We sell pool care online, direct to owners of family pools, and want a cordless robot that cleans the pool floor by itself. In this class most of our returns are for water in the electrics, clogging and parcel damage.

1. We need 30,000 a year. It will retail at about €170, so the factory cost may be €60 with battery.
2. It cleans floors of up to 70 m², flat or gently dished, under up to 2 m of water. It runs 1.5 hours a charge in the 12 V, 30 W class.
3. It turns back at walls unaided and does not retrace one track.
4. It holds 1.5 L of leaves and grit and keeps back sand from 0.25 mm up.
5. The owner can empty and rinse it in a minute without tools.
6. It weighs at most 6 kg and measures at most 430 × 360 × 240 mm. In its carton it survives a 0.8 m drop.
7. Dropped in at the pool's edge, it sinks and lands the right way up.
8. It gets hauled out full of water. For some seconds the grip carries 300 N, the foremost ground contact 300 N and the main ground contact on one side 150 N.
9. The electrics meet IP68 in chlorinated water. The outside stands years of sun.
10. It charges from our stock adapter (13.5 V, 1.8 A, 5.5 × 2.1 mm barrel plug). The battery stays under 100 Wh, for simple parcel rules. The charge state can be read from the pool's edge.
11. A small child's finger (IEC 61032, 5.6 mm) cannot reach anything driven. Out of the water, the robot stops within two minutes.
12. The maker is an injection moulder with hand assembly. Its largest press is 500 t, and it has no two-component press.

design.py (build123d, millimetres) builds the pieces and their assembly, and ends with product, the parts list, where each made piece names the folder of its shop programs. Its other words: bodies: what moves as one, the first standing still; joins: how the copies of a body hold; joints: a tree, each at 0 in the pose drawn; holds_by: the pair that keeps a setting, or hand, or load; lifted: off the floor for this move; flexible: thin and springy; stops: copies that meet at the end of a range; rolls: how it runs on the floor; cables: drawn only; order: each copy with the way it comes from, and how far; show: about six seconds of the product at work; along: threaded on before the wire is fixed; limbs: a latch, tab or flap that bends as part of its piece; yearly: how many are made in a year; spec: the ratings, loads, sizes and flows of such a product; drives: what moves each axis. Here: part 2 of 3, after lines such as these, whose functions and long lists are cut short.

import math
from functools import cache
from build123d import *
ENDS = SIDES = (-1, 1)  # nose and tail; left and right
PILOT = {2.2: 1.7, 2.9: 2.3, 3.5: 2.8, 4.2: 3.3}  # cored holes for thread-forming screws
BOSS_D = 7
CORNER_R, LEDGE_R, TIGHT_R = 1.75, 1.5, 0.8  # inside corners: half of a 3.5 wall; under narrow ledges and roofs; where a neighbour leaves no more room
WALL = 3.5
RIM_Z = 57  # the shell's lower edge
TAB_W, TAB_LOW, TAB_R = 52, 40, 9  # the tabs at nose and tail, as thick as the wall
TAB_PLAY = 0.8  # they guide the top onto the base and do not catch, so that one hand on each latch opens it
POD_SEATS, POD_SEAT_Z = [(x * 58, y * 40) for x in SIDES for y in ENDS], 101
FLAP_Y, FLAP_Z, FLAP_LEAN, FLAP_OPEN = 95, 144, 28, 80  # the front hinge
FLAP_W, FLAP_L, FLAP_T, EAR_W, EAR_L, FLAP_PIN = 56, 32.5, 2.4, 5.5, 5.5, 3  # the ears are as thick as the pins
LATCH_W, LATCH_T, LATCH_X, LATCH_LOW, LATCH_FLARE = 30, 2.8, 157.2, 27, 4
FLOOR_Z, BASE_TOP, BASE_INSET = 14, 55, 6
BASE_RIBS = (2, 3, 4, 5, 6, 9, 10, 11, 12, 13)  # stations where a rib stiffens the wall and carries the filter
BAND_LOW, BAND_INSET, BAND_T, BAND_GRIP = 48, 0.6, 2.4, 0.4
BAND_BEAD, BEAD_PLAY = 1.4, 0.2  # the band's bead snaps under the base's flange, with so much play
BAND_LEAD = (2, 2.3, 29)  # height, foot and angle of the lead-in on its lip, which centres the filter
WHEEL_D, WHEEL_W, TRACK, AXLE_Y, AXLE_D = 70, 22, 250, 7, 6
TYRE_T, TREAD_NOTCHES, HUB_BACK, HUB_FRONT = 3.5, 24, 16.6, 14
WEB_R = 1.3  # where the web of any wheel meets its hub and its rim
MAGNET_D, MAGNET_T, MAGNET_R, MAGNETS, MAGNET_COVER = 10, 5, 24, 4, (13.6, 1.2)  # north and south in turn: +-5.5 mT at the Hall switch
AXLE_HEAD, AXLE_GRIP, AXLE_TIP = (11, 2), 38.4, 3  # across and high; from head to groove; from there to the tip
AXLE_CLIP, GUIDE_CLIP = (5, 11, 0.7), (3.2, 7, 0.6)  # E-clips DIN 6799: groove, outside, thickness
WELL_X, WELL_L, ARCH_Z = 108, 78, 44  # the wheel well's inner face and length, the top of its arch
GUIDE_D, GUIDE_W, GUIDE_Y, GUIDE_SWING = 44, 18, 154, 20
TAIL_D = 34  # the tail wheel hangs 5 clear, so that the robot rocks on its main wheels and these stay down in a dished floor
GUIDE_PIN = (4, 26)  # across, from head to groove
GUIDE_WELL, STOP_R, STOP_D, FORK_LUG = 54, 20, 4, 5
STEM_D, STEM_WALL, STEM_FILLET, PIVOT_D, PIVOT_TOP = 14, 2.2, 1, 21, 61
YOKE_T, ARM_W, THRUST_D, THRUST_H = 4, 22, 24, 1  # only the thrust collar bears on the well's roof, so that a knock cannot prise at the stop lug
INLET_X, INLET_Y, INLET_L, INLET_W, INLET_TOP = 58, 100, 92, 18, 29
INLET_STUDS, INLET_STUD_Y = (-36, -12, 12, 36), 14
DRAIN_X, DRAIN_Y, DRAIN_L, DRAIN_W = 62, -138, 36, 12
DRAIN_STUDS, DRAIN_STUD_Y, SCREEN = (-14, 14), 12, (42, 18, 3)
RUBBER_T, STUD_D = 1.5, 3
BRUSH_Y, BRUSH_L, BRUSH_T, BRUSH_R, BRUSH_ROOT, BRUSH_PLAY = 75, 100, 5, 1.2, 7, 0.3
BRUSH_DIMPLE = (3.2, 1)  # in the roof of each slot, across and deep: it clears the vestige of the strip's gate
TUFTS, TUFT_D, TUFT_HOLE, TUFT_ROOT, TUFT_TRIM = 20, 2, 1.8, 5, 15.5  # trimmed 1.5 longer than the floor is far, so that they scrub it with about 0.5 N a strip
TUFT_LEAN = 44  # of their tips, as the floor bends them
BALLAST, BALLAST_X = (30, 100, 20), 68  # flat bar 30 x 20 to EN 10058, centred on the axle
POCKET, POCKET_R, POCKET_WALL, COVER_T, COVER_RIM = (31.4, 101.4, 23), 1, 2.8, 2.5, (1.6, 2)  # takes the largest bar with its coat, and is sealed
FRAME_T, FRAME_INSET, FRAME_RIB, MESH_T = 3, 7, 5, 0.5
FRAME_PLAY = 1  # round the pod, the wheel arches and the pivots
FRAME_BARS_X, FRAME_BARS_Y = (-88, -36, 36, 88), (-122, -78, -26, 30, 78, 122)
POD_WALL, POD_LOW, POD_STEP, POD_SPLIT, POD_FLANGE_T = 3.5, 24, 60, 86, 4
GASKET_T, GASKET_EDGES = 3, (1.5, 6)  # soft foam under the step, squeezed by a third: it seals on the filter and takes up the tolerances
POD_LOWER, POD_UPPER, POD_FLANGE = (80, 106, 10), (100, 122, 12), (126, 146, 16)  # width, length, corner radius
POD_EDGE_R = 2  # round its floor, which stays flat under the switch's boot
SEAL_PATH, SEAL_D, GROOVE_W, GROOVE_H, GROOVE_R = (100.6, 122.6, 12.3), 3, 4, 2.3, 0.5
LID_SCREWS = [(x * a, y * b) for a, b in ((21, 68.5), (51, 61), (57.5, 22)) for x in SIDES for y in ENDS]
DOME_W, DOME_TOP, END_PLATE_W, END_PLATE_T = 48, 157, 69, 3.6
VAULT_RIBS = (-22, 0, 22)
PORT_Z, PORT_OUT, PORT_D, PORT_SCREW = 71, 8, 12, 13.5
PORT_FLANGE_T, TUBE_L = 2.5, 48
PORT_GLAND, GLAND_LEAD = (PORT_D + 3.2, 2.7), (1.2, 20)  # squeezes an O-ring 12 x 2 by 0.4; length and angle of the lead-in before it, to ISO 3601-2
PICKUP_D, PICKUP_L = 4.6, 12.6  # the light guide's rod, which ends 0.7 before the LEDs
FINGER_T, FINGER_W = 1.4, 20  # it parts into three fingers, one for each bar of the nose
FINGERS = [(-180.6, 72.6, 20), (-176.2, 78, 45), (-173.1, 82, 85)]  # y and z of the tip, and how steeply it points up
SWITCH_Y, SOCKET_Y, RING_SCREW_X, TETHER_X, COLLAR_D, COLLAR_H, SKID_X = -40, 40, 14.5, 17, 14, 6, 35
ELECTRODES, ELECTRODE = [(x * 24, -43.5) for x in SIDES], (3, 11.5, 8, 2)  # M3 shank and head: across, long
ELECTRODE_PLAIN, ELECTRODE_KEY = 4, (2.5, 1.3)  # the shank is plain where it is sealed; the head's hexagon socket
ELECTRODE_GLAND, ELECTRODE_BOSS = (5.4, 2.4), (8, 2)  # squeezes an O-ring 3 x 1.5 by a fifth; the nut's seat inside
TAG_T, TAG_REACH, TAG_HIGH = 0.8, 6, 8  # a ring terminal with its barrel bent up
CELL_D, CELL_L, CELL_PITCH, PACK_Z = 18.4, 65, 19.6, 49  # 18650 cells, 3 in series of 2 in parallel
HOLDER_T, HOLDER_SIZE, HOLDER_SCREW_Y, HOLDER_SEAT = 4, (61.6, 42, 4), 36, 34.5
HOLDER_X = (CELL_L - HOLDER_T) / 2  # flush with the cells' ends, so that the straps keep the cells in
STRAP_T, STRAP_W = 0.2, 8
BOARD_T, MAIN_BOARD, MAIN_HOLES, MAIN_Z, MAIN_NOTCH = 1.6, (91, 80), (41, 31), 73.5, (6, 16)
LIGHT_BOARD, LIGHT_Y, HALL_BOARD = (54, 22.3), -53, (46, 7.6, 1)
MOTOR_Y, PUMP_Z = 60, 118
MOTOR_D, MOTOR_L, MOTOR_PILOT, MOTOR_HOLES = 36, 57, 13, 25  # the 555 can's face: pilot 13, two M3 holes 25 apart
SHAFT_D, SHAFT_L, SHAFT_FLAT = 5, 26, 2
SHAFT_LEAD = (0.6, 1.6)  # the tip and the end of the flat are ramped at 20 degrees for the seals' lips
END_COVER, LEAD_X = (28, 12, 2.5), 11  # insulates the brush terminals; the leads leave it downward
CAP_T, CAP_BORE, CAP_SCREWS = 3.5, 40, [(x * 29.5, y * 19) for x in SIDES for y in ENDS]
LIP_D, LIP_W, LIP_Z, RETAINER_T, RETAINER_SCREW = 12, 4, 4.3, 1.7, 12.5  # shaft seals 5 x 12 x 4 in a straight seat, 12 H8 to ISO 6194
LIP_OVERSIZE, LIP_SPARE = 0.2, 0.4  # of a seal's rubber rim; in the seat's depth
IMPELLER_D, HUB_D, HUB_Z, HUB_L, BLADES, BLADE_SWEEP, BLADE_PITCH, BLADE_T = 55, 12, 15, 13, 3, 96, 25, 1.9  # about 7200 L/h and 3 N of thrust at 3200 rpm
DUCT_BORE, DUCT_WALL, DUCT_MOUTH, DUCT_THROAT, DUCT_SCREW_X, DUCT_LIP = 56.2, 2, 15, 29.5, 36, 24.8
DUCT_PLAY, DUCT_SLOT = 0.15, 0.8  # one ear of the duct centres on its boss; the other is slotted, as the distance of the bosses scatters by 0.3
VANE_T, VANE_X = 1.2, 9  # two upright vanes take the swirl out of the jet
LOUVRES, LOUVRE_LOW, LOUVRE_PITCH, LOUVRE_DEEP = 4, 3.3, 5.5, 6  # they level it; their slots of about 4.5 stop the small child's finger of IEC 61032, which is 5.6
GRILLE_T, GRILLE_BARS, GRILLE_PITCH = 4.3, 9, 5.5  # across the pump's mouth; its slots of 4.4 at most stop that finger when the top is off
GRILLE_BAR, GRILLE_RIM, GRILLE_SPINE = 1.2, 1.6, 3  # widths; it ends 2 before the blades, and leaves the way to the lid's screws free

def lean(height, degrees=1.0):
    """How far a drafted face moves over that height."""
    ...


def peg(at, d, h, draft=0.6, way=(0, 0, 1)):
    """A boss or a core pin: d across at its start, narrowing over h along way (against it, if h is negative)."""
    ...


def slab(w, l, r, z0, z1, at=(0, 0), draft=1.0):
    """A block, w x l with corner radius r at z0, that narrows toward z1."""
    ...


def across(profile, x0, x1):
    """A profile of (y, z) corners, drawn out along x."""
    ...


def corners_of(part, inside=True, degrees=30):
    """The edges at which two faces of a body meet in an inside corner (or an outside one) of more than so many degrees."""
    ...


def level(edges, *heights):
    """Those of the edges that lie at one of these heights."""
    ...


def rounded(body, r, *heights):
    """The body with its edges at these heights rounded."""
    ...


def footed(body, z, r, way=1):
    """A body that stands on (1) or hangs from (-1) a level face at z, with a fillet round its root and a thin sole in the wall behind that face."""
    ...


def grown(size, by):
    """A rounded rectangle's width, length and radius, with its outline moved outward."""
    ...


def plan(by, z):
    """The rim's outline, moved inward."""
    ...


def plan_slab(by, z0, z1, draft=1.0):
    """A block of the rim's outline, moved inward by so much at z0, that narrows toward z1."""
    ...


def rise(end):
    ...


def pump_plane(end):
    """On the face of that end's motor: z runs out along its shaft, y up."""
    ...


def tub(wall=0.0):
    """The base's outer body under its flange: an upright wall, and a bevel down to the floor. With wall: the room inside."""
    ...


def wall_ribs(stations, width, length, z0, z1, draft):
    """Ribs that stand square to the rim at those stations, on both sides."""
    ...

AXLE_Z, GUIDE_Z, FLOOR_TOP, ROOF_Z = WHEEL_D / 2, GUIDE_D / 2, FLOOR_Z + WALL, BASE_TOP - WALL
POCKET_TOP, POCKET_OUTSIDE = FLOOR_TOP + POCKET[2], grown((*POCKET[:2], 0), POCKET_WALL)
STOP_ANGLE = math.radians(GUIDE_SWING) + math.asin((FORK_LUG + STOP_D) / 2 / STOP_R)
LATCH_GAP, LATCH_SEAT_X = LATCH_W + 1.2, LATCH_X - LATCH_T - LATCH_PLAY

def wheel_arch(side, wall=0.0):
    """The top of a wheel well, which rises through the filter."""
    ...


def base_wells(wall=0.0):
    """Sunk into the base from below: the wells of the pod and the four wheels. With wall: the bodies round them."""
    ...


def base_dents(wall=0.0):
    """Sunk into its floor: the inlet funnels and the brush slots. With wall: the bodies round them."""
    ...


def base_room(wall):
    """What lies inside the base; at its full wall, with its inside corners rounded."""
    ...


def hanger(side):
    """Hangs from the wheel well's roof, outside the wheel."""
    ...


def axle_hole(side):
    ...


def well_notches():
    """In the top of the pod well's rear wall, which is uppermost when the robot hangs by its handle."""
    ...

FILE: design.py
def make_base():
    with BuildPart() as ribs:
        add(wall_ribs(BASE_RIBS, 1.5, 20, BASE_TOP, FLOOR_Z, -0.55))
        add(tub(WALL / 2), mode=Mode.INTERSECT)
    with BuildPart() as base:
        add(tub())
        # The flange, set back behind each of the shell's tabs
        add(plan_slab(WALL + TAB_PLAY, BASE_TOP, ROOF_Z))
        fillet(level(corners_of(base.part), ROOF_Z), LEDGE_R)
        add(plan_slab(BAND_INSET + BAND_T, BASE_TOP, ROOF_Z).cut(slab(TAB_W + 2 * TAB_PLAY, 400, 0, ROOF_Z - 1, BASE_TOP + 1)))
        add(base_room(WALL), mode=Mode.SUBTRACT)
        add([footed(wheel_arch(side, WALL), BASE_TOP, TIGHT_R) for side in SIDES])
        add(ribs.part)
        add(base_wells() + base_dents(), mode=Mode.SUBTRACT)
        add([footed(hanger(side).solid(), ROOF_Z, LEDGE_R, -1) for side in SIDES])
        add([wheel_arch(side) for side in SIDES], mode=Mode.SUBTRACT)
        # The arch beside each wheel; the latch hooks under its top
        with BuildSketch(Plane.YZ.offset(146), Plane.YZ.offset(-166)) as arch:
            with Locations((AXLE_Y, ARCH_Z - 20)):
                Trapezoid(WELL_L - 0.4, 40, 88.5)
            fillet(arch.vertices().group_by(Axis.Y)[-1], 9)
        extrude(amount=20, mode=Mode.SUBTRACT)
        add([slab(20, LATCH_GAP + 0.3, 0, ARCH_Z - 1, BASE_TOP + 1, (side * (LATCH_SEAT_X + 10), AXLE_Y), 0.6) for side in SIDES], mode=Mode.SUBTRACT)
        add([axle_hole(side) for side in SIDES], mode=Mode.SUBTRACT)
        # Only the pod's well is vented, into the tray; vents over the wheels would lead sand past the filter
        add(well_notches(), mode=Mode.SUBTRACT)
        add([peg((k * INLET_X, k * BRUSH_Y, FLOOR_Z + BRUSH_ROOT), *BRUSH_DIMPLE, 3) for k in SIDES], mode=Mode.SUBTRACT)
        # Pivots of the guide forks, each with two stop pegs
        add([footed(peg((0, end * GUIDE_Y, BASE_TOP - 1), PIVOT_D, PIVOT_TOP - BASE_TOP + 1, 1), BASE_TOP, TIGHT_R) for end in ENDS])
        add([peg((0, end * GUIDE_Y, ROOF_Z), STEM_D + 0.25, PIVOT_TOP - ROOF_Z, 0.55) for end in ENDS], mode=Mode.SUBTRACT)
        add([peg((0, end * GUIDE_Y, ROOF_Z), STEM_D + 0.25 + 2 * STEM_FILLET, 2 * STEM_FILLET, 45) for end in ENDS], mode=Mode.SUBTRACT)
        add([peg((k * STOP_R * math.sin(STOP_ANGLE), end * (GUIDE_Y - STOP_R * math.cos(STOP_ANGLE)), ROOF_Z + 1), STOP_D, -4.5, 0) for end in ENDS for k in SIDES])
        # Inlets and drains, with holes for the studs of their rubber flaps
        with BuildSketch(Plane.XY.offset(INLET_TOP + 1)):
            for k in ENDS:
                with Locations((k * INLET_X, k * INLET_Y)):
                    RectangleRounded(INLET_L, INLET_W, 4)
                    with Locations(*((x, k * INLET_STUD_Y) for x in INLET_STUDS)):
                        Circle(STUD_D / 2 + 0.1)
        extrude(amount=-WALL - 2, mode=Mode.SUBTRACT)
        with BuildSketch(Plane.XY.offset(FLOOR_TOP + 1)):
            with Locations(*((side * DRAIN_X, DRAIN_Y) for side in SIDES)):
                with GridLocations(DRAIN_L / 2 + 1, 0, 2, 1):
                    RectangleRounded(DRAIN_L / 2 - 1.5, DRAIN_W, 2)
                with Locations(*((x, DRAIN_STUD_Y) for x in DRAIN_STUDS)):
                    Circle(STUD_D / 2 + 0.1)
        extrude(amount=-WALL - 2, mode=Mode.SUBTRACT)
        # Ballast pockets
        places = [(side * BALLAST_X, AXLE_Y) for side in SIDES]
        add([footed(slab(*POCKET_OUTSIDE, POCKET_TOP, FLOOR_TOP - 0.5, at, -0.55), FLOOR_TOP, CORNER_R) for at in places])
        add([rounded(slab(*POCKET[:2], POCKET_R, FLOOR_TOP, POCKET_TOP + 1, at, -0.55), TIGHT_R, FLOOR_TOP) for at in places], mode=Mode.SUBTRACT)
    return base.part


def band_mouth(by, z0, z1, draft):
    """A block of the filter's outline, with its step behind each latch, moved inward by so much at z0, that narrows toward z1."""
    steps = [slab(20 + 2 * by, LATCH_GAP + 9 + 2 * by, 0, z0, z1, (side * (LATCH_X + 4), AXLE_Y), -draft) for side in SIDES]
    return plan_slab(FRAME_INSET + by, z0, z1, draft).cut(*steps)


def make_rim_band():
    """Stretched over the base's flange and snapped under it; its lip lies under the shell's rim and seals the filter's edge."""
    inner, bead_z, (lead_h, lead_foot, lead_angle) = BAND_INSET + BAND_T + BAND_GRIP, ROOF_Z - BEAD_PLAY, BAND_LEAD
    with BuildPart() as band:
        add(plan_slab(BAND_INSET, RIM_Z, BAND_LOW, 3))
        add(plan_slab(inner, BASE_TOP, bead_z, 0), mode=Mode.SUBTRACT)
        # The bead, ramped from below, and the lead-in
        add(Solid.make_loft([plan(inner, BAND_LOW), plan(inner + BAND_BEAD, bead_z)], ruled=True), mode=Mode.SUBTRACT)
        add(band_mouth(BAND_GRIP - lead_foot, RIM_Z, RIM_Z + lead_h, 3))
        add(band_mouth(BAND_GRIP, RIM_Z, RIM_Z + lead_h, -lead_angle), mode=Mode.SUBTRACT)
        add(band_mouth(BAND_GRIP, BASE_TOP, RIM_Z, 0), mode=Mode.SUBTRACT)
        with BuildSketch(Plane.XY.offset(BAND_LOW - 1)):
            with Locations(*((side * (LATCH_SEAT_X + 10), AXLE_Y) for side in SIDES)):
                Rectangle(20, LATCH_GAP)
        extrude(amount=20, mode=Mode.SUBTRACT)
        # Only the lip runs on behind the shell's tabs
        add(slab(TAB_W + 1, 400, 0, BAND_LOW - 1, RIM_Z + 1, draft=0).cut(plan_slab(WALL + 0.2, BASE_TOP, RIM_Z + 2, 0)), mode=Mode.SUBTRACT)
    return band.part


def rubber_flap(length, width, studs, stud_y):
    """A non-return flap over a slot, held along one edge by studs that pull through the base."""
    with BuildPart() as stud:
        with BuildSketch(Plane.XZ):
            Polygon((0, 0.5), (0, -WALL - 3.5), (0.9, -WALL - 3.5), (STUD_D / 2 + 0.7, -WALL - 0.6), (STUD_D / 2 + 0.7, -WALL), (STUD_D / 2, -WALL), (STUD_D / 2, 0.5), align=None)
        revolve(axis=Axis.Z)
    with BuildPart() as flap:
        with BuildSketch():
            with Locations((0, (stud_y + 4 - width / 2 - 3) / 2)):
                RectangleRounded(length + 6, stud_y + 4 + width / 2 + 3, 4)
        extrude(amount=RUBBER_T)
        with Locations(*((x, stud_y) for x in studs)):
            add(stud.part)
    return flap.part


def make_inlet_flap():
    return rubber_flap(INLET_L, INLET_W, INLET_STUDS, INLET_STUD_Y)


def make_drain_flap():
    return rubber_flap(DRAIN_L, DRAIN_W, DRAIN_STUDS, DRAIN_STUD_Y)


def make_drain_screen():
    """Keeps the dirt in while the water runs out."""
    with BuildPart() as screen:
        with BuildSketch():
            RectangleRounded(*SCREEN)
        extrude(amount=MESH_T)
    return screen.part


TUFT_X = [(k - (TUFTS - 1) / 2) * BRUSH_L / TUFTS for k in range(TUFTS)]


def make_brush_strip():
    """Carries a row of tufts, each squeezed into its hole and held by a staple, and is cemented into a slot of the base."""
    with BuildPart() as strip:
        add(rounded(slab(BRUSH_L, BRUSH_T, BRUSH_R, 0, BRUSH_ROOT, draft=0.6), TIGHT_R, BRUSH_ROOT))
        add([peg((x, 0, 0), TUFT_HOLE, TUFT_ROOT) for x in TUFT_X], mode=Mode.SUBTRACT)
    return strip.part


def make_ballast():
    with BuildPart() as bar:
        Box(*BALLAST)
    return bar.part


def make_ballast_cover():
    """Solvent-cemented all round, so that the bar stays dry; its rim centres it in the pocket."""
    (width, depth), mouth = COVER_RIM, [size + 2 * lean(POCKET[2], 0.55) - 0.2 for size in POCKET[:2]]
    with BuildPart() as cover:
        with BuildSketch():
            RectangleRounded(*POCKET_OUTSIDE)
        extrude(amount=COVER_T)
        with BuildSketch():
            RectangleRounded(*mouth, POCKET_R + 0.2)
            RectangleRounded(mouth[0] - 2 * width, mouth[1] - 2 * width, 1, mode=Mode.SUBTRACT)
        extrude(amount=-depth)
    return cover.part


def make_wheel_hub():
    """On the z axis, which points out of the robot."""
    r, half, d, bore = WHEEL_D / 2 - TYRE_T, WHEEL_W / 2, lean(WHEEL_W / 2), AXLE_D / 2 + 0.1
    with BuildPart() as hub:
        with BuildSketch(Plane.XZ) as section:
            Polygon((bore, 0), (bore + lean(HUB_BACK, 0.55), -HUB_BACK), (5.3, -HUB_BACK), (5.6, -1.3), (r - 2.6, -1.3), (r - 2.6 + d, -half), (r - d, -half), (r, -1.5), (r + 1, -1.5),
                    (r + 1, 1.5), (r, 1.5), (r - d, half), (r - 2.6 + d, half), (r - 2.6, 1.3), (5.6, 1.3), (5.4, HUB_FRONT), (bore + lean(HUB_FRONT, 0.55), HUB_FRONT), align=None)
            fillet([v for v in section.vertices() if 1 < abs(v.Y) < 2 and v.X < r - 1], WEB_R)
        revolve(axis=Axis.Z)
        pocket, spoke = peg((0, 0, -1), MAGNET_COVER[0], 1 - half, 1), slab(r - 6, 1.8, 0, 1, half - 1.5)
        with PolarLocations(MAGNET_R, MAGNETS):
            add(pocket)
        with PolarLocations(r / 2 + 1.5, 2 * MAGNETS):
            add(spoke)
        seat, core = peg((0, 0, -half), MAGNET_D + 0.35, MAGNET_T + 0.15), peg((0, 0, -half), MAGNET_D - 1.2, half - 1.3, 1)
        with PolarLocations(MAGNET_R, MAGNETS):
            add([seat, core], mode=Mode.SUBTRACT)
    return hub.part


def make_magnet_cover():
    """Welded over the right hub's pockets, it keeps the magnets in and dry."""
    width, thick = MAGNET_COVER
    with BuildPart() as cover:
        with BuildSketch():
            Circle(MAGNET_R + width / 2)
            Circle(MAGNET_R - width / 2 - thick, mode=Mode.SUBTRACT)
        extrude(amount=thick)
        with BuildSketch():  # a tongue centres it between the pockets
            Circle(MAGNET_R - width / 2)
            Circle(MAGNET_R - width / 2 - thick, mode=Mode.SUBTRACT)
        extrude(amount=-1.5)
    return cover.part


def make_tyre():
    r, tread, half, d = WHEEL_D / 2 - TYRE_T, WHEEL_D / 2, WHEEL_W / 2, lean(WHEEL_W / 2)
    with BuildPart() as tyre:
        with BuildSketch(Plane.XZ):
            Polygon((r - d, -half), (tread - 1.2, -half), (tread - 0.2, 1.2 - half), (tread, 0), (tread - 0.2, half - 1.2), (tread - 1.2, half), (r - d, half),
                    (r, 1.5), (r + 1, 1.5), (r + 1, -1.5), (r, -1.5), align=None)
        revolve(axis=Axis.Z)
        notches = [slab(3, 3, 0, k * (half + 0.5), k * 2) for k in SIDES]
        with PolarLocations(tread, TREAD_NOTCHES):
            add(notches, mode=Mode.SUBTRACT)
    return tyre.part


def axle_profile():
    """As headed, from the head's top down the axle; z = 0 lies under the head."""
    (head, high), length, r = AXLE_HEAD, AXLE_GRIP + AXLE_TIP, AXLE_D / 2
    return [(0, high), (head / 2 - 0.5, high), (head / 2, high - 0.5), (head / 2, 0), (r, 0), (r, 0.6 - length), (r - 0.6, -length), (0, -length)]


AXLE_GROOVE = (AXLE_CLIP[0], -AXLE_GRIP - AXLE_CLIP[2] - 0.1, -AXLE_GRIP)  # across, from, to


def make_axle():
    groove, low, high = AXLE_GROOVE
    with BuildPart() as axle:
        with BuildSketch(Plane.XZ):
            Polygon(*axle_profile(), align=None)
            with Locations((groove / 2, low)):
                Rectangle(AXLE_D, high - low, align=Align.MIN, mode=Mode.SUBTRACT)
        revolve(axis=Axis.Z)
    return axle.part


STEM_TOP = PIVOT_TOP + 1.7  # squeezes the 2 mm friction ring by 15%
YOKE_Z = ROOF_Z - THRUST_H - YOKE_T / 2


def make_guide_fork():
    """About its pivot, standing as over the floor; its stop lug points to -y."""
    inner, outer, cored = GUIDE_W / 2 + 0.7, GUIDE_W / 2 + 4, YOKE_Z + 1
    with BuildPart() as fork:
        with BuildSketch(Plane.YZ):
            Polygon((-ARM_W / 2, YOKE_Z), (-5.4, GUIDE_Z - 1), (5.4, GUIDE_Z - 1), (ARM_W / 2, YOKE_Z), align=None)
            with Locations((0, GUIDE_Z)):
                Circle(5.7)
        extrude(amount=outer + 1, both=True)
        add(slab(2 * outer, 30, 0, YOKE_Z, 10, draft=0.5), mode=Mode.INTERSECT)
        add(slab(2 * inner, 30, 0, YOKE_Z, 10, draft=-0.5), mode=Mode.SUBTRACT)
        with BuildSketch(Plane.XY.offset(YOKE_Z)):
            RectangleRounded(2 * outer + 0.6, 28, 4)
            Rectangle(FORK_LUG, STOP_R + 2.5, align=(Align.CENTER, Align.MAX))
        extrude(amount=YOKE_T / 2, both=True)
        add(peg((0, 0, ROOF_Z - THRUST_H), THRUST_D, THRUST_H, 0))
        # A hollow stem with a rounded root, and the screw's boss inside it
        add(peg((0, 0, ROOF_Z), STEM_D, STEM_TOP - ROOF_Z, 0.55))
        fillet(fork.edges().filter_by(GeomType.CIRCLE).filter_by(lambda e: abs(e.radius - STEM_D / 2) < 0.01), STEM_FILLET)
        add(peg((0, 0, STEM_TOP), STEM_D - 2 * STEM_WALL, cored - STEM_TOP, 0.55), mode=Mode.SUBTRACT)
        add(peg((0, 0, cored), 6.5, STEM_TOP - cored, 0.55))
        add(peg((0, 0, STEM_TOP), PILOT[3.5] + 0.1, cored - STEM_TOP, 0.5), mode=Mode.SUBTRACT)
        add(peg((-outer - 1, 0, GUIDE_Z), GUIDE_PIN[0] + 0.15, 2 * outer + 2, 0, (1, 0, 0)), mode=Mode.SUBTRACT)
    return fork.part


def roller(d):
    r, half = d / 2, GUIDE_W / 2
    with BuildPart() as wheel:
        with BuildSketch(Plane.XZ) as section:
            with BuildLine():
                Polyline((r - 0.3, half - 1), (r - 1.2, half), (r - 2.4, half), (r - 2.7, 1.3), (4.7, 1.3), (4.5, half + 0.5), (2.2, half + 0.5), (2.1, 0),
                         (2.2, -half - 0.5), (4.5, -half - 0.5), (4.7, -1.3), (r - 2.7, -1.3), (r - 2.4, -half), (r - 1.2, -half), (r - 0.3, 1 - half))
                ThreePointArc((r - 0.3, 1 - half), (r, 0), (r - 0.3, half - 1))
            make_face()
            fillet([v for v in section.vertices() if 1 < abs(v.Y) < 2], WEB_R)
        revolve(axis=Axis.Z)
    return wheel.part


def make_guide_wheel():
    return roller(GUIDE_D)


def make_tail_wheel():
    return roller(TAIL_D)


def filter_field(by):
    """The filter's outline round the pod and the wheel wells, moved into the filter by so much."""
    chord = math.sqrt((WHEEL_D / 2 + 3 + WALL) ** 2 - (BASE_TOP - AXLE_Z) ** 2) + FRAME_PLAY
    with BuildSketch() as field:
        add(Face(plan(FRAME_INSET + by, 0)))
        RectangleRounded(*grown(POD_LOWER, FRAME_PLAY + 1.4 * by), mode=Mode.SUBTRACT)
        for k in SIDES:
            with Locations((k * (TRACK / 2 + 4 * by), AXLE_Y)):
                RectangleRounded(WHEEL_W + 6 + 2 * (WALL + FRAME_PLAY) + 10 * by, 2 * (chord + by), 0.5 + by, mode=Mode.SUBTRACT)
            if by:
                with Locations((0, k * (GUIDE_Y + 20))):
                    RectangleRounded(GUIDE_WELL - 8 + 2 * by, GUIDE_WELL + 32 + 2 * by, 2 + by, mode=Mode.SUBTRACT)
            else:
                with Locations((0, k * GUIDE_Y)):
                    Circle(PIVOT_D / 2 + FRAME_PLAY, mode=Mode.SUBTRACT)
                with Locations((k * (LATCH_X + 4), AXLE_Y)):
                    Rectangle(20, LATCH_GAP + 9, mode=Mode.SUBTRACT)
    return field.sketch


def make_filter_mesh():
    with BuildPart() as mesh:
        extrude(filter_field(4), amount=MESH_T, dir=(0, 0, 1))
    return mesh.part


def make_filter_frame():
    """z = 0 is its underside, where the mesh lies."""
    with BuildPart() as ribs:
        add([slab(2, 380, 0, FRAME_T - 0.5, FRAME_T + FRAME_RIB - 1, (x, 0)) for x in FRAME_BARS_X])
        add([slab(330, 2, 0, FRAME_T - 0.5, FRAME_T + FRAME_RIB - 1, (0, y)) for y in FRAME_BARS_Y])
        add(plan_slab(FRAME_INSET + 1.5, 0, 10, 0), mode=Mode.INTERSECT)
        add(plan_slab(FRAME_INSET + 0.5, FRAME_T - 0.5, FRAME_T + FRAME_RIB).cut(plan_slab(FRAME_INSET + 2.7, 0, 10, -1)))
        add(slab(*grown(POD_UPPER, 1), 0, 10, draft=-1), mode=Mode.SUBTRACT)
        add([slab(62, WELL_L - 2, 0, 0, 10, (side * (TRACK / 2 + 12), AXLE_Y), -1) for side in SIDES], mode=Mode.SUBTRACT)
    windows = filter_field(8)
    with BuildPart() as frame:
        extrude(filter_field(0), amount=FRAME_T, dir=(0, 0, 1))
        with BuildSketch():
            add(windows)
            with Locations(*((x, 0) for x in FRAME_BARS_X)):
                Rectangle(FRAME_RIB, 400, mode=Mode.SUBTRACT)
            with Locations(*((0, y) for y in FRAME_BARS_Y)):
                Rectangle(400, FRAME_RIB, mode=Mode.SUBTRACT)
        extrude(amount=FRAME_T, dir=(0, 0, 1), mode=Mode.SUBTRACT)
        add(make_filter_mesh(), mode=Mode.SUBTRACT)
        add(ribs.part)
    return frame.part


# ---------------------------------------------------------------- Sealed pod and battery
POD_FLOOR, STEP_TOP, LID_TOP = POD_LOW + POD_WALL, POD_STEP + POD_WALL, POD_SPLIT + POD_WALL
LIGHT_PORT = Plane((0, -POD_UPPER[1] / 2 - PORT_OUT, PORT_Z), x_dir=(1, 0, 0), z_dir=(0, -1, 0))
SENSOR_PORT = Plane((POD_UPPER[0] / 2 + PORT_OUT, 0, PORT_Z), x_dir=(0, 1, 0), z_dir=(1, 0, 0))
HOLDER_SCREWS = [(side * HOLDER_X, end * HOLDER_SCREW_Y) for side in SIDES for end in ENDS]
MAIN_SCREWS = [(side * MAIN_HOLES[0], end * MAIN_HOLES[1]) for side in SIDES for end in ENDS]
RING_SCREWS = [(side * RING_SCREW_X, SWITCH_Y) for side in SIDES]
CELLS = [(k * CELL_PITCH, row * CELL_PITCH / 2) for k in (-1, 0, 1) for row in (-1, 1)]
RING_T, BOOT_D, TAG_Z = 3.5, 20, POD_FLOOR + ELECTRODE_BOSS[1]
RING_BORE, RING_SEAT, RING_COLLAR = 15.6, 1.15, (22, 3.5)  # the collar, across and high, keeps the boot's ring flat between its screws
CAP_GLAND = (CAP_BORE + 3.1, 2.5)  # squeezes an O-ring 40 x 2 against the motor cap's spigot


def pod_tub(wall=0.0):
    """The pod's stepped tub; with wall, the room in it."""
    upper = slab(*grown(POD_UPPER, -wall), POD_SPLIT + bool(wall), POD_STEP + wall)
    return upper.fuse(slab(*grown(POD_LOWER, -wall), POD_STEP + wall + 1, POD_LOW + wall))


def make_pod_body():
    with BuildPart() as pod:
        add(pod_tub())
        add(slab(*POD_FLANGE, POD_SPLIT, POD_SPLIT - POD_FLANGE_T))
        fillet(level(corners_of(pod.part), POD_SPLIT - POD_FLANGE_T), CORNER_R)
        fillet(level(corners_of(pod.part), POD_STEP), LEDGE_R)
        fillet(level(pod.edges(), POD_LOW), POD_EDGE_R)
        add([peg((x, y, POD_SPLIT - 11), BOSS_D, 8, -0.6) for x, y in LID_SCREWS])
        for port in (LIGHT_PORT, SENSOR_PORT):
            add([port * peg((0, 0, 0), PORT_D + 7.4, -PORT_OUT - 1.5, -1), *(port * peg((k * PORT_SCREW, 0, 0), 6.4, -PORT_OUT - 1.5, -1) for k in SIDES)])
            add(port * slab(2 * PORT_SCREW, 3, 0, 0, -PORT_OUT - 1.5, draft=-1))
        add(pod_tub(POD_WALL), mode=Mode.SUBTRACT)
        fillet(level(corners_of(pod.part), POD_FLOOR, STEP_TOP), CORNER_R)
        # Groove of the lid's seal
        with BuildSketch(Plane.XY.offset(POD_SPLIT)):
            RectangleRounded(*grown(SEAL_PATH, GROOVE_W / 2))
            RectangleRounded(*grown(SEAL_PATH, -GROOVE_W / 2), mode=Mode.SUBTRACT)
        extrude(amount=-GROOVE_H, mode=Mode.SUBTRACT)
        fillet(level(pod.edges(), POD_SPLIT - GROOVE_H), GROOVE_R)
        add([peg((x, y, POD_SPLIT), PILOT[2.9] + 0.1, -12, 0.5) for x, y in LID_SCREWS], mode=Mode.SUBTRACT)
        # Each port has a gland for its O-ring, behind a lead-in whose edges are polished round in the mould
        (gland, width), (lead, angle) = PORT_GLAND, GLAND_LEAD
        for port in (LIGHT_PORT, SENSOR_PORT):
            add([port * peg((0, 0, 0), gland, -lead - width, 0), port * peg((0, 0, 0), PORT_D + 0.35, -PORT_OUT - POD_WALL - 1, 0.55)], mode=Mode.SUBTRACT)
            add(port * peg((0, 0, 0), gland + 2 * lean(lead, angle), -lead, angle), mode=Mode.SUBTRACT)
            add([port * peg((k * PORT_SCREW, 0, 0), PILOT[2.9] + 0.1, -PORT_OUT - 0.5, 0.5) for k in SIDES], mode=Mode.SUBTRACT)
        # Bosses of the main board and the cell holders, slots of the light board
        for places, low, high in ((MAIN_SCREWS, STEP_TOP, MAIN_Z), (HOLDER_SCREWS, POD_FLOOR - 0.8, HOLDER_SEAT)):
            add([peg((x, y, high), BOSS_D, low - high - 0.5, -0.6) for x, y in places])
            add([peg((x, y, high), PILOT[2.9] + 0.1, low - high, 0.5) for x, y in places], mode=Mode.SUBTRACT)
        add([slab(4.2, 7.6, 0, STEP_TOP - 0.5, POD_SPLIT - 7, (side * LIGHT_BOARD[0] / 2, LIGHT_Y - 2), 0.6) for side in SIDES])
        add(slab(LIGHT_BOARD[0] + 0.3, BOARD_T + 0.2, 0, STEP_TOP, POD_SPLIT - 6, (0, LIGHT_Y - BOARD_T / 2), -0.5), mode=Mode.SUBTRACT)
        # Floor: switch, charging socket in its collar, post of the cap's tether, electrodes
        add([peg((x, y, POD_FLOOR - 0.5), BOSS_D, 7.5) for x, y in RING_SCREWS])
        add([peg((x, y, POD_LOW), PILOT[2.9] + 0.1, 7.8, 0.5) for x, y in RING_SCREWS], mode=Mode.SUBTRACT)
        add([peg((0, SOCKET_Y, POD_LOW + 0.5), COLLAR_D + 4, -COLLAR_H - 0.5, 1), peg((TETHER_X, SOCKET_Y, POD_LOW + 0.5), 5.5, -COLLAR_H - 0.5, 1)])
        add([peg((0, SOCKET_Y, POD_LOW), COLLAR_D, -COLLAR_H, -0.5), peg((TETHER_X, SOCKET_Y, POD_LOW - COLLAR_H), PILOT[2.2] + 0.05, COLLAR_H + 0.5, 0.5)], mode=Mode.SUBTRACT)
        with BuildSketch(Plane.XY.offset(POD_LOW)):
            for at, d in (((0, SWITCH_Y), 7.2), ((0, SOCKET_Y), 8.2)):
                with Locations(at):
                    Circle(d / 2)
        extrude(amount=POD_WALL, mode=Mode.SUBTRACT)
        for x, y in ELECTRODES:
            add(peg((x, y, TAG_Z), ELECTRODE_BOSS[0], POD_FLOOR - 0.5 - TAG_Z, -1))
            add([peg((x, y, POD_LOW), *ELECTRODE_GLAND, 0), peg((x, y, POD_LOW), ELECTRODE[0] + 0.2, TAG_Z - POD_LOW, 0)], mode=Mode.SUBTRACT)
        # Two skids keep the switch off the ground when the top is set down
        add([slab(2.4, POD_LOWER[1] - 16, 1, POD_LOW + 0.5, FLOOR_Z, (side * SKID_X, 0)) for side in SIDES])
    return pod.part


def motor_tunnel(wall=0.0):
    """The lid's vault over both motors; with wall, the room in it."""
    r, low = DOME_W / 2 - wall, POD_SPLIT + (-5 if wall else 1)
    with BuildPart() as vault:
        with BuildSketch(Plane.XZ):
            with BuildLine():
                top = DOME_TOP - DOME_W / 2
                Polyline((-r, top), (-r - lean(top - low), low), (r + lean(top - low), low), (r, top))
                ThreePointArc((r, top), (0, top + r), (-r, top))
            make_face()
        extrude(amount=MOTOR_Y, both=True)
        if wall:
            add(slab(80, 2 * (MOTOR_Y - wall), 0, low, DOME_TOP, draft=0.5), mode=Mode.INTERSECT)
            fillet(corners_of(vault.part, inside=False).filter_by(lambda e: e.center().Z > low + 1), CORNER_R)
    return vault.part


def end_plate_t(y):
    """Thickness of the lid's drafted end plate, y above a pump's axis."""
    return END_PLATE_T - math.tan(math.radians(0.5)) * y


def make_pod_lid():
    with BuildPart() as lid:
        add(slab(*POD_FLANGE, POD_SPLIT, LID_TOP))
        add(motor_tunnel())
        for end in ENDS:
            axis, low = PUMP_Z + rise(end), LID_TOP - 1 - PUMP_Z - rise(end)
            plate = across([(end * y, axis + z) for y, z in ((MOTOR_Y, low), (MOTOR_Y, 26), (MOTOR_Y - end_plate_t(26), 26), (MOTOR_Y - end_plate_t(low), low))], -40, 40)
            add(plate & slab(END_PLATE_W + 1.2, 200, 0, LID_TOP - 1, 170, draft=0.6))
        fillet(corners_of(lid.part), CORNER_R)
        for side in SIDES:
            slope = Plane((side * (POD_UPPER[0] / 2 - 2), 0, LID_TOP + 1), z_dir=(side * 2, 0, 1))
            add([slab(28, 2.4, 0, LID_TOP - 1, DOME_TOP - 20, (side * (DOME_W / 2 + 12), y), 0.55).split(slope, Keep.BOTTOM) for y in VAULT_RIBS])
        # Two lips locate it in the tub
        with BuildSketch(Plane.XY.offset(POD_SPLIT)):
            RectangleRounded(*grown(POD_UPPER, -POD_WALL - 0.25))
            RectangleRounded(*grown(POD_UPPER, -POD_WALL - 2), mode=Mode.SUBTRACT)
            Rectangle(LIGHT_BOARD[0] + 8, 200, mode=Mode.SUBTRACT)
        extrude(amount=-2.5)
        add(motor_tunnel(POD_WALL), mode=Mode.SUBTRACT)
        for end in ENDS:
            add([pump_plane(end) * peg((x, y, 0), d, -6, 0) for x, y, d in ((0, 0, CAP_BORE), *((*at, 3.3) for at in CAP_SCREWS))], mode=Mode.SUBTRACT)
            add(pump_plane(end) * peg((0, 0, 0), CAP_GLAND[0], -CAP_GLAND[1], 0), mode=Mode.SUBTRACT)
        add([peg((x, y, POD_SEAT_Z), 8, LID_TOP - POD_SEAT_Z - 0.5, -0.6) for x, y in POD_SEATS])
        add([peg((x, y, POD_SEAT_Z), PILOT[3.5] + 0.1, LID_TOP - POD_SEAT_Z, 0.5) for x, y in POD_SEATS], mode=Mode.SUBTRACT)
        add([peg((x, y, POD_SPLIT), 3.2, POD_WALL, 0) for x, y in LID_SCREWS], mode=Mode.SUBTRACT)
    return lid.part


def make_pod_seal():
    with BuildPart() as seal:
        with BuildSketch(mode=Mode.PRIVATE) as path:
            RectangleRounded(*SEAL_PATH)
        with BuildSketch(Plane.XZ):
            with Locations((SEAL_PATH[0] / 2, 0)):
                Circle(SEAL_D / 2)
        sweep(path=path.sketch.wire())
    return seal.part


def make_pod_gasket():
    with BuildPart() as gasket:
        with BuildSketch():
            RectangleRounded(*grown(POD_LOWER, GASKET_EDGES[1]))
            RectangleRounded(*grown(POD_LOWER, GASKET_EDGES[0]), mode=Mode.SUBTRACT)
        extrude(amount=GASKET_T)
    return gasket.part


def port_flange(thick=PORT_FLANGE_T):
    """Flange and hollow spigot of what plugs into a port of the pod; z points out of the pod."""
    with BuildPart() as flange:
        with BuildSketch():
            Circle(PORT_D / 2 + 3.7)
            SlotCenterToCenter(2 * PORT_SCREW, 8)
            with GridLocations(2 * PORT_SCREW, 0, 2, 1):
                Circle(1.6, mode=Mode.SUBTRACT)
        extrude(amount=thick)
        with BuildSketch(Plane.XZ):
            Polygon((3.7, 0), (3.8, -6), (PORT_D / 2 - 0.4, -6), (PORT_D / 2 - 0.05, -5), (PORT_D / 2 + 0.02, 0), align=None)
        revolve(axis=Axis.Z)
    return flange.part

def make_light_guide():
    """A clear bar that picks the light up at the LEDs and leads a third of it to each bar of the nose."""
    with BuildSketch(Plane.YZ) as side:
        for k, (y, z, angle) in enumerate(FINGERS, -1):
            up, out = z - PORT_Z, LIGHT_PORT.origin.Y - y
            bend = (k * FINGER_T, out - (up - k * FINGER_T) / math.tan(math.radians(angle / 2)))
            with BuildLine():
                Line((bend[0], 1), bend)
                TangentArc(bend, (up, out), tangent=(0, 1))
            trace(line_width=FINGER_T + 0.1)
        offset(amount=0.6)  # fills the forks to a width that the mould's steel can have
        offset(amount=-0.6)
    with BuildPart() as guide:
        add(port_flange(PORT_FLANGE_T + lean(FINGER_W / 2, 0.55)))
        for k in SIDES:
            split(bisect_by=Plane((k * FINGER_W / 2, 0, PORT_FLANGE_T), z_dir=(k * lean(1, 0.55), 0, 1)), keep=Keep.BOTTOM)
        extrude(side.sketch, amount=FINGER_W / 2, both=True, taper=0.55)
        add(peg((0, 0, 0), PICKUP_D + 0.2, -PICKUP_L))
    return guide.part


def make_sensor_tube():
    """A closed finger that holds the Hall board beside the magnet wheel."""
    with BuildPart() as tube:
        add(port_flange())
        add(peg((0, 0, 2), 12, TUBE_L - 2))
        add([peg((0, 0, 0), 7.3, TUBE_L - 2), slab(HALL_BOARD[1] + 0.1, HALL_BOARD[2], 0, TUBE_L - 2, -6, draft=-0.55)], mode=Mode.SUBTRACT)
    return tube.part


def make_switch_boot():
    """z = 0 lies on the pod's floor; z points away from it. A pip inside rests on the switch's button."""
    with BuildPart() as boot:
        with BuildSketch(Plane.XZ) as section:
            Polygon((BOOT_D / 2, 0), (BOOT_D / 2, 1.5), (7.5, 1.5), (7.2, 8.9), (0, 8.9), (0, 7.05), (1.8, 7.05), (2.2, 7.7), (6, 7.7), (6.3, 0), align=None)
            fillet([v for v in section.vertices() if v.X > 5 and v.Y > 7], 2)
        revolve(axis=Axis.Z)
    return boot.part


def make_boot_ring():
    with BuildPart() as clamp:
        with BuildSketch():
            Ellipse(RING_SCREW_X + 5, BOOT_D / 2 + 2.4)
            Circle(RING_BORE / 2, mode=Mode.SUBTRACT)
            with GridLocations(2 * RING_SCREW_X, 0, 2, 1):
                Circle(1.6, mode=Mode.SUBTRACT)
        extrude(amount=RING_T / 2, both=True)
        add(peg((0, 0, RING_T / 2), *RING_COLLAR, 1))
        add(peg((0, 0, 0), RING_BORE, RING_T / 2 + RING_COLLAR[1], -1), mode=Mode.SUBTRACT)
        add(peg((0, 0, -RING_T / 2), BOOT_D + 0.8, RING_SEAT, 0), mode=Mode.SUBTRACT)  # squeezes the boot's flange by a good fifth
    return clamp.part


def make_charge_cap():
    """z = 0 lies on the collar's rim; the plug points to +z."""
    with BuildPart() as cap:
        with BuildSketch():
            Circle(COLLAR_D / 2 + 2.5)
            with Locations(((TETHER_X - 11) / 2, 0)):
                SlotCenterToCenter(TETHER_X + 11, 7)  # pull tab and tether
            with Locations((TETHER_X, 0)):
                Circle(1.2, mode=Mode.SUBTRACT)
        extrude(amount=-RUBBER_T)
        with BuildSketch(Plane.XZ):
            Polygon((5.4, 0), (COLLAR_D / 2 + 0.3, 0), (COLLAR_D / 2 + 0.3, 2.8), (COLLAR_D / 2 - 0.4, 3.6), (5.4, 3.6), align=None)
        revolve(axis=Axis.Z)
    return cap.part


def electrode_profile(tail):
    """From the head's top down the stud; z = 0 lies under the head. tail: the diameter of its threaded end."""
    d, length, head, high = ELECTRODE
    return [(0, high), (head / 2 - 0.4, high), (head / 2, high - 0.4), (head / 2, 0), (d / 2, 0), (d / 2, -ELECTRODE_PLAIN), (tail / 2, -ELECTRODE_PLAIN - 0.1),
            (tail / 2, 0.3 - length), (tail / 2 - 0.3, -length), (0, -length)]


def make_electrode():
    flats, depth = ELECTRODE_KEY
    with BuildPart() as stud:
        with BuildSketch(Plane.XZ):
            Polygon(*electrode_profile(ELECTRODE[0]), align=None)
        revolve(axis=Axis.Z)
        with BuildSketch(Plane.XY.offset(ELECTRODE[3])):
            RegularPolygon(flats / 2, 6, major_radius=False)
        extrude(amount=-depth, mode=Mode.SUBTRACT)
    return stud.part


def make_cell_holder():
    """The cells run along z; y is up."""
    with BuildPart() as holder:
        add(slab(*HOLDER_SIZE, -HOLDER_T / 2, HOLDER_T / 2, draft=0))
        with BuildSketch(Plane.XZ.offset(PACK_Z - HOLDER_SEAT)):
            with GridLocations(2 * HOLDER_SCREW_Y - 2, 0, 2, 1):
                RectangleRounded(10, 6, 2)
            with GridLocations(2 * HOLDER_SCREW_Y, 0, 2, 1):
                Circle(1.6, mode=Mode.SUBTRACT)
        extrude(amount=-2.5)
        add([peg((x, y, -HOLDER_T), CELL_D - 0.08, 2 * HOLDER_T, 0) for x, y in CELLS], mode=Mode.SUBTRACT)
    return holder.part


LINK_STRAP, END_STRAP, STRAP_HOLE = (CELL_PITCH + STRAP_W, CELL_PITCH + STRAP_W, 2), (STRAP_W, CELL_PITCH + STRAP_W, 2), 3


def strap(size):
    """Welded across the cells' ends; the lead is soldered in its hole."""
    with BuildPart() as tab:
        with BuildSketch():
            RectangleRounded(*size)
            Circle(STRAP_HOLE / 2, mode=Mode.SUBTRACT)
        extrude(amount=STRAP_T)
    return tab.part


def make_link_strap():
    return strap(LINK_STRAP)


def make_end_strap():
    return strap(END_STRAP)


def make_main_board():
    with BuildPart() as board:
        with BuildSketch() as edge:
            Rectangle(*MAIN_BOARD)
            with Locations((MAIN_BOARD[0] / 2, 0)):
                Rectangle(2 * MAIN_NOTCH[0], MAIN_NOTCH[1], mode=Mode.SUBTRACT)  # lets the Hall lead out of its port
            fillet(edge.vertices(), 2)
            with Locations(*MAIN_SCREWS):
                Circle(1.6, mode=Mode.SUBTRACT)
        extrude(amount=BOARD_T)
    return board.part


def plain_board(length, width, thickness):
    with BuildPart() as board:
        with BuildSketch():
            RectangleRounded(length, width, 1)
        extrude(amount=thickness)
    return board.part


def make_light_board():
    return plain_board(*LIGHT_BOARD, BOARD_T)


def make_hall_board():
    return plain_board(*HALL_BOARD)


# ---------------------------------------------------------------- Pumps, along z from the motor's face
SEAL_TOP = LIP_Z + 2 * LIP_W + LIP_SPARE
BLADE_Z = HUB_Z + HUB_L - BLADE_PITCH * BLADE_SWEEP / 360 - BLADE_T / 2 - 0.3  # middle of a blade's leading edge
HINGE = (FLAP_Z - PUMP_Z, FLAP_Y - MOTOR_Y)  # the flap's hinge: up, out


def make_motor_cap():
    with BuildPart() as cap:
        with BuildSketch() as plate:
            corners = [(DUCT_SCREW_X + 5, 0), (END_PLATE_W / 2, 25.5), (-END_PLATE_W / 2, 25.5)]
            Polygon(*corners, *((-x, -y) for x, y in corners), align=None)
            fillet(plate.vertices(), 5)
            with Locations(*CAP_SCREWS):
                Circle(1.65, mode=Mode.SUBTRACT)
            with GridLocations(0, MOTOR_HOLES, 1, 2):
                Circle(1.6, mode=Mode.SUBTRACT)
        extrude(amount=CAP_T)
        add(peg((0, 0, SEAL_TOP), LIP_D + 4.6, CAP_T - 0.5 - SEAL_TOP, -1))
        add([peg((k * RETAINER_SCREW, 0, SEAL_TOP), 5, CAP_T - 0.5 - SEAL_TOP, -1) for k in SIDES])
        add([peg((k * DUCT_SCREW_X, 0, DUCT_MOUTH + 1), BOSS_D, CAP_T - 1.5 - DUCT_MOUTH, -0.6) for k in SIDES])
        with BuildSketch(Plane.XZ):  # spigot
            Polygon((MOTOR_D / 2 + 0.15, 0.5), (MOTOR_D / 2 + 0.2, -3.8), (CAP_BORE / 2 - 0.55, -3.8), (CAP_BORE / 2 - 0.08, -2.9), (CAP_BORE / 2 - 0.08, 0.5), align=None)
        revolve(axis=Axis.Z)
        with BuildSketch(Plane.XZ):  # the motor's pilot, and the seats of two seals
            Polygon((0, 0), (MOTOR_PILOT / 2 + 0.09, 0), (MOTOR_PILOT / 2 + 0.04, 3.1), (3.5, 3.1), (3.5, LIP_Z), (LIP_D / 2, LIP_Z), (LIP_D / 2, SEAL_TOP - 0.8),
                    (LIP_D / 2 + 0.3, SEAL_TOP), (0, SEAL_TOP), align=None)
        revolve(axis=Axis.Z, mode=Mode.SUBTRACT)
        add([peg((k * RETAINER_SCREW, 0, SEAL_TOP), PILOT[2.2] + 0.1, CAP_T - SEAL_TOP, 0.5) for k in SIDES], mode=Mode.SUBTRACT)
        add([peg((k * DUCT_SCREW_X, 0, DUCT_MOUTH + 1), PILOT[2.9] + 0.1, CAP_T - 1 - DUCT_MOUTH, 0.5) for k in SIDES], mode=Mode.SUBTRACT)
    return cap.part


def make_seal_retainer():
    """Holds the seals in; its grille keeps fingers out of the pump's mouth."""
    with BuildPart() as bars:
        add([slab(IMPELLER_D, GRILLE_BAR, 0, 0, GRILLE_T, (0, (k - (GRILLE_BARS - 1) / 2) * GRILLE_PITCH), 0.55) for k in range(GRILLE_BARS)])
        add(slab(GRILLE_SPINE, IMPELLER_D, 0, 0, GRILLE_T, draft=0.55))
        add(peg((0, 0, 0), IMPELLER_D - GRILLE_RIM, GRILLE_T), mode=Mode.INTERSECT)
    with BuildPart() as plate:
        add(peg((0, 0, 0), IMPELLER_D, GRILLE_T))
        add(peg((0, 0, -1), IMPELLER_D - 2 * GRILLE_RIM, GRILLE_T + 2, -0.6), mode=Mode.SUBTRACT)
        add(bars.part)
        add(peg((0, 0, 0), LIP_D + 4.6, GRILLE_T))
        with BuildSketch():
            SlotCenterToCenter(2 * RETAINER_SCREW, 6)
        extrude(amount=RETAINER_T)
        with BuildSketch(Plane.XY.offset(RETAINER_T)):  # room for the impeller's hub and the screws' heads
            Circle(HUB_D / 2 + 1.2)
            SlotCenterToCenter(2 * RETAINER_SCREW, 5)
        extrude(amount=GRILLE_T, mode=Mode.SUBTRACT)
        with BuildSketch():
            Circle(SHAFT_D / 2 + 0.8)
            with GridLocations(2 * RETAINER_SCREW, 0, 2, 1):
                Circle(1.25)
        extrude(amount=RETAINER_T, mode=Mode.SUBTRACT)
    return plate.part


def helicoid(inner, outer, below, above, first=0.0, last=BLADE_SWEEP, fall=0.0):
    """A piece of left-hand screw between two radii and two angles, from below to above a blade's middle surface; with fall it ends so much lower."""
    sections = []
    for k in range(9):
        angle = first + (last - first) * k / 8
        z = BLADE_Z + BLADE_PITCH * angle / 360 - fall * k / 8
        corners = [(inner, 0, z - below), (outer, 0, z - below), (outer, 0, z + above), (inner, 0, z + above)]
        sections.append(Wire.make_polygon(corners).rotate(Axis.Z, -angle))
    return Solid.make_loft(sections)


def under_blades(inner, outer, above=0.0, past=1.5):
    """What lies under the impeller's parting, which rises along each blade and slopes down from its upper edge to the next blade's lower one."""
    rising = helicoid(inner, outer, 20, above, -past, BLADE_SWEEP + past)
    falling = helicoid(inner, outer, 20, above, BLADE_SWEEP + past, 360 / BLADES - past, BLADE_PITCH / BLADES)
    return [part.rotate(Axis.Z, 360 * k / BLADES) for k in range(BLADES) for part in (rising, falling)]


def make_impeller():
    blade = helicoid(HUB_D / 2 - 1, IMPELLER_D / 2, BLADE_T / 2, BLADE_T / 2)
    with BuildPart() as impeller:
        # The hub narrows upward, but downward under the blades, where the other half of the mould forms it
        add(peg((0, 0, HUB_Z), HUB_D + 0.5, HUB_L, 0.7))
        for part in under_blades(HUB_D / 2 - 2, HUB_D / 2 + 2):
            add(part, mode=Mode.SUBTRACT)
        add(peg((0, 0, HUB_Z + HUB_L), HUB_D, -HUB_L, 0.7))
        with PolarLocations(0, BLADES):
            add(blade)
        with BuildSketch(Plane.XY.offset(HUB_Z)):  # takes the 5 mm shaft with its flat
            Circle(SHAFT_D / 2 + 0.12)
            with Locations((0, SHAFT_FLAT + 0.12)):
                Rectangle(SHAFT_D, 2, align=(Align.CENTER, Align.MIN), mode=Mode.SUBTRACT)
        extrude(amount=SHAFT_L - HUB_Z, taper=0.55, mode=Mode.SUBTRACT)
        add(peg((0, 0, HUB_Z + HUB_L), 3.2, -3, 0), mode=Mode.SUBTRACT)
    return impeller.part


def duct_seat(offset=0.0):
    """The plane on which the flap shuts, in the pump's coordinates."""
    a = math.radians(FLAP_LEAN)
    return Plane((0, *HINGE), x_dir=(1, 0, 0), z_dir=(0, math.sin(a), math.cos(a))).offset(offset - FLAP_T / 2)


def duct_body(wall=0.0, roof=True):
    """The water's way: a barrel round the impeller, then a cone that a ramp and a roof turn up to the outlet. With wall: the body round it."""
    r, start, end = DUCT_BORE / 2 + wall, DUCT_MOUTH - (0 if wall == DUCT_WALL else 1), DUCT_THROAT + 22
    with BuildPart() as way:
        with BuildSketch(Plane.XZ):
            Polygon((0, start), (r + 0.22, start), (r, DUCT_THROAT), (r - 2 + 0.75 * wall, end), (0, end), align=None)
        revolve(axis=Axis.Z)
        split(bisect_by=Plane((0, -DUCT_BORE / 2, DUCT_THROAT + 0.3), z_dir=(0, -19, 27)).offset(wall), keep=Keep.BOTTOM)
        split(bisect_by=Plane((0, DUCT_BORE / 2, DUCT_THROAT - 0.4), z_dir=(0, 6, 5)).offset(wall) if roof else Plane((0, DUCT_LIP, 0), z_dir=(0, 1, 0)), keep=Keep.BOTTOM)
    return way.part


def make_duct():
    up, out = HINGE
    swing = math.radians(FLAP_OPEN + FLAP_LEAN - 90)
    stop = up - EAR_L * math.sin(swing) - FLAP_PIN / 2 * math.cos(swing)  # where an ear of the open flap lands
    sill = up - FLAP_L * math.cos(math.radians(FLAP_LEAN)) - 2.3  # just under the shut flap
    cheek, rim = FLAP_W / 2 + 2.1, duct_seat(FLAP_T / 2 + 1.55)
    with BuildPart() as vanes:
        add([slab(VANE_T, 2 * DUCT_BORE, 0, DUCT_THROAT + 1, out + 20, (k * VANE_X, 0), -0.55) for k in SIDES])
        for y in (LOUVRE_LOW + k * LOUVRE_PITCH for k in range(LOUVRES)):
            mouth = duct_seat().origin.Z + (duct_seat().origin.Y - y) * math.tan(math.radians(FLAP_LEAN))
            add(slab(2 * DUCT_BORE, VANE_T, 0, mouth + 1, mouth - LOUVRE_DEEP, (0, y), 0.55))
        add(duct_body(DUCT_WALL / 2), mode=Mode.INTERSECT)
        split(bisect_by=duct_seat(), keep=Keep.BOTTOM)
    with BuildPart() as duct:
        add(duct_body(DUCT_WALL))
        for k in SIDES:  # shelves that stop the flap's ears
            add(slab(14, 2.4, 0, out + 5, DUCT_MOUTH, (k * 23, stop - 1.3), -0.5))
        split(bisect_by=duct_seat(), keep=Keep.BOTTOM)
        # Two cheeks and a sill frame the flap and close the spine's window, so that the pump draws through the floor
        add([slab(2.6, up + 3.9 - sill, 0, out + 20, DUCT_MOUTH, (k * cheek, (up + 1.9 + sill) / 2), -0.5).split(rim, Keep.BOTTOM) for k in SIDES])
        add(slab(2 * cheek, 2, 0, out + 20, DUCT_MOUTH, (0, sill), -0.5).split(rim, Keep.BOTTOM))
        with BuildSketch(*(Plane.YZ.offset(k * cheek) for k in SIDES)):  # forks for the flap's pins, which the spine closes
            with Locations((up, out + 5)):
                SlotCenterToCenter(10, FLAP_PIN + 0.3, rotation=90)
        extrude(amount=3, both=True, mode=Mode.SUBTRACT)
        with BuildSketch(Plane.XY.offset(DUCT_MOUTH)):
            SlotCenterToCenter(2 * DUCT_SCREW_X, 11)
            Rectangle(2 * cheek, stop - 1, align=(Align.CENTER, Align.MIN))
        extrude(amount=3)
        add(duct_body(), mode=Mode.SUBTRACT)
        add(duct_body(roof=False), mode=Mode.SUBTRACT)  # blunts the outlet's upper lip
        add(vanes.part)
        for d, depth in ((BOSS_D + DUCT_PLAY, 1), (3.4, 3)):  # seats for the cap's bosses, and screw holes
            with BuildSketch(Plane.XY.offset(DUCT_MOUTH)):
                with Locations((DUCT_SCREW_X, 0)):
                    Circle(d / 2)
                with Locations((-DUCT_SCREW_X, 0)):
                    SlotCenterToCenter(DUCT_SLOT, d)
            extrude(amount=depth, mode=Mode.SUBTRACT)
    return duct.part


# ---------------------------------------------------------------- Bought parts
def turned(*profile):
    with BuildPart() as part:
        with BuildSketch(Plane.XZ):
            Polygon(*profile, align=None)
        revolve(axis=Axis.Z)
    return part.part


@cache
def screw(d, length, tapping=True):
    """Pan head with a cross recess."""
    r, high, tip = (0.95 * d, 0.83 * d, (0.1 * d, 0.8 * d)) if tapping else (2.8, 2.4, (1.15, 0.36))
    with BuildPart() as part:
        add(turned((0, -length), (tip[0], -length), (d / 2, tip[1] - length), (d / 2, 0), (r, 0), (r, high / 2), (0.64 * r, high), (0, high)))
        with Locations((0, 0, high)):
            Box(d, d / 5, high, mode=Mode.SUBTRACT)
            Box(d / 5, d, high, mode=Mode.SUBTRACT)
    return part.part


@cache
def nut(d, flats, high, collar=0.0):
    with BuildPart() as part:
        with BuildSketch():
            RegularPolygon(flats / 2, 6, major_radius=False)
        extrude(amount=high)
        if collar:
            add(peg((0, 0, high), flats - 0.4, collar, 10))
        add(peg((0, 0, 0), d, high + collar, 0), mode=Mode.SUBTRACT)
    return part.part


@cache
def washer(bore, outside, t):
    return turned((bore / 2, 0), (outside / 2, 0), (outside / 2, t), (bore / 2, t))


@cache
def o_ring(bore, cord):
    return Solid.make_torus((bore + cord) / 2, cord / 2)


def make_shaft_seal():
    r, lip = (LIP_D + LIP_OVERSIZE) / 2, SHAFT_D / 2 - 0.15
    return turned((3.2, 0), (r, 0), (r, LIP_W), (r - 1, LIP_W), (r - 1, 1.2), (3.7, 1.2), (3.3, 3.4), (2.8, 3.4), (lip, 2.8))


LEADS = [(k * LEAD_X, -MOTOR_D / 4, -MOTOR_L - END_COVER[2] / 2) for k in SIDES]


def make_motor_can():
    r = MOTOR_D / 2
    with BuildPart() as can:
        add(turned((SHAFT_D / 2 + 0.03, 3), (MOTOR_PILOT / 2, 3), (MOTOR_PILOT / 2, 0), (r - 0.8, 0), (r, -0.8), (r, -MOTOR_L), (0, -MOTOR_L), (0, 2 - MOTOR_L), (SHAFT_D / 2 + 0.03, 2 - MOTOR_L),
                   (SHAFT_D / 2 + 0.03, 7 - MOTOR_L), (12, 7 - MOTOR_L), (12, -7), (SHAFT_D / 2 + 0.03, -7)))
        add([peg((0, k * MOTOR_HOLES / 2, 0), 3, -5.5, 0) for k in SIDES], mode=Mode.SUBTRACT)
        with Locations((0, -MOTOR_D / 4, -MOTOR_L)):
            Box(*END_COVER, align=(Align.CENTER, Align.MIN, Align.MAX))
    return can.part


def make_motor_rotor():
    r, (step, ramp), start = SHAFT_D / 2, SHAFT_LEAD, HUB_Z - 0.5
    with BuildPart() as rotor:
        add(turned((0, 2.2 - MOTOR_L), (r, 2.2 - MOTOR_L), (r, 7.2 - MOTOR_L), (5, 7.2 - MOTOR_L), (5, 15 - MOTOR_L), (11.5, 15 - MOTOR_L), (11.5, -10), (4, -10), (4, -7.2), (r, -7.2),
                   (r, SHAFT_L - ramp), (r - step, SHAFT_L), (1.5, SHAFT_L), (1.5, SHAFT_L - 8), (0, SHAFT_L - 8)))
        add(across([(SHAFT_FLAT + step, start - ramp), (SHAFT_FLAT + step, SHAFT_L), (SHAFT_FLAT, SHAFT_L), (SHAFT_FLAT, start)], -r, r), mode=Mode.SUBTRACT)
    return rotor.part


def make_cell():
    r = CELL_D / 2
    return turned((0, 0), (r - 0.4, 0), (r, 0.5), (r, CELL_L - 1.7), (r - 0.4, CELL_L - 1.2), (3.3, CELL_L - 1.2), (3.3, CELL_L), (0, CELL_L))


def make_protection_board():
    with BuildPart() as module:
        Box(CELL_L - 1, 22, BOARD_T, align=(Align.CENTER, Align.CENTER, Align.MIN))
        with Locations((0, -4, BOARD_T + 1)), GridLocations(9, 0, 4, 1):
            Box(6.5, 6, 2)
        with Locations((0, 5, BOARD_T + 0.6)):
            Box(9, 4, 1.2)
    return module.part


def make_desiccant():
    with BuildPart() as sachet:
        Box(CELL_L - 1, 20, 3.5, align=(Align.CENTER, Align.CENTER, Align.MIN))
        fillet(sachet.faces().sort_by(Axis.Z)[-1].edges(), 3)
    return sachet.part


def make_switch():
    """z = 0 is the shoulder inside the pod's floor; the button points to -z."""
    with BuildPart() as switch:
        add(turned((0, -10.5), (2, -10.5), (2, -6), (3.5, -6), (3.5, 0), (4.75, 0), (4.75, 10), (0, 10)))
        with Locations((0, 0, 12)), GridLocations(5, 0, 2, 1):
            Box(0.6, 2, 4)
    return switch.part


def make_socket():
    return turned((0, -13), (3.25, -13), (3.25, -8), (4, -8), (4, 0), (5, 0), (5, 2), (2.8, 2), (2.8, -7), (1, -7), (1, 1), (0, 1))


def make_guide_pin():
    """z = 0 lies under its head."""
    (d, grip), groove = GUIDE_PIN, GUIDE_CLIP[0]
    return turned((0, 1), (3, 1), (3, 0), (d / 2, 0), (d / 2, -grip), (groove / 2, -grip), (groove / 2, -grip - 0.65), (d / 2, -grip - 0.65), (d / 2, -grip - 1.6), (d / 2 - 0.4, -grip - 2), (0, -grip - 2))


def e_clip(groove, outside, thick):
    with BuildPart() as clip:
        with BuildSketch():
            Circle(outside / 2)
            Circle(groove / 2, mode=Mode.SUBTRACT)
            Rectangle(outside, 0.85 * groove, align=(Align.MIN, Align.CENTER), mode=Mode.SUBTRACT)
        extrude(amount=thick)
    return clip.part


def make_ring_terminal():
    with BuildPart() as tag:
        with BuildSketch():
            Circle(2.8)
            Rectangle(2.6, TAG_REACH, align=(Align.CENTER, Align.MIN))
            Circle(ELECTRODE[0] / 2 + 0.1, mode=Mode.SUBTRACT)
        extrude(amount=TAG_T)
        add(peg((0, TAG_REACH, 0), 2.8, TAG_HIGH, 0))
    return tag.part


def make_tuft():
    """As it sits, bent aside by the floor; z = 0 is the strip's face."""
    radius = TUFT_TRIM / math.radians(TUFT_LEAN)
    with BuildPart() as tuft:
        with BuildSketch():
            Circle(TUFT_D / 2)
        revolve(axis=Axis((0, radius, 0), (1, 0, 0)), revolution_arc=TUFT_LEAN + 5)
        split(bisect_by=Plane.XY.offset(-FLOOR_Z))
        add(peg((0, 0, 0), TUFT_HOLE + 0.04, TUFT_ROOT))
    return tuft.part
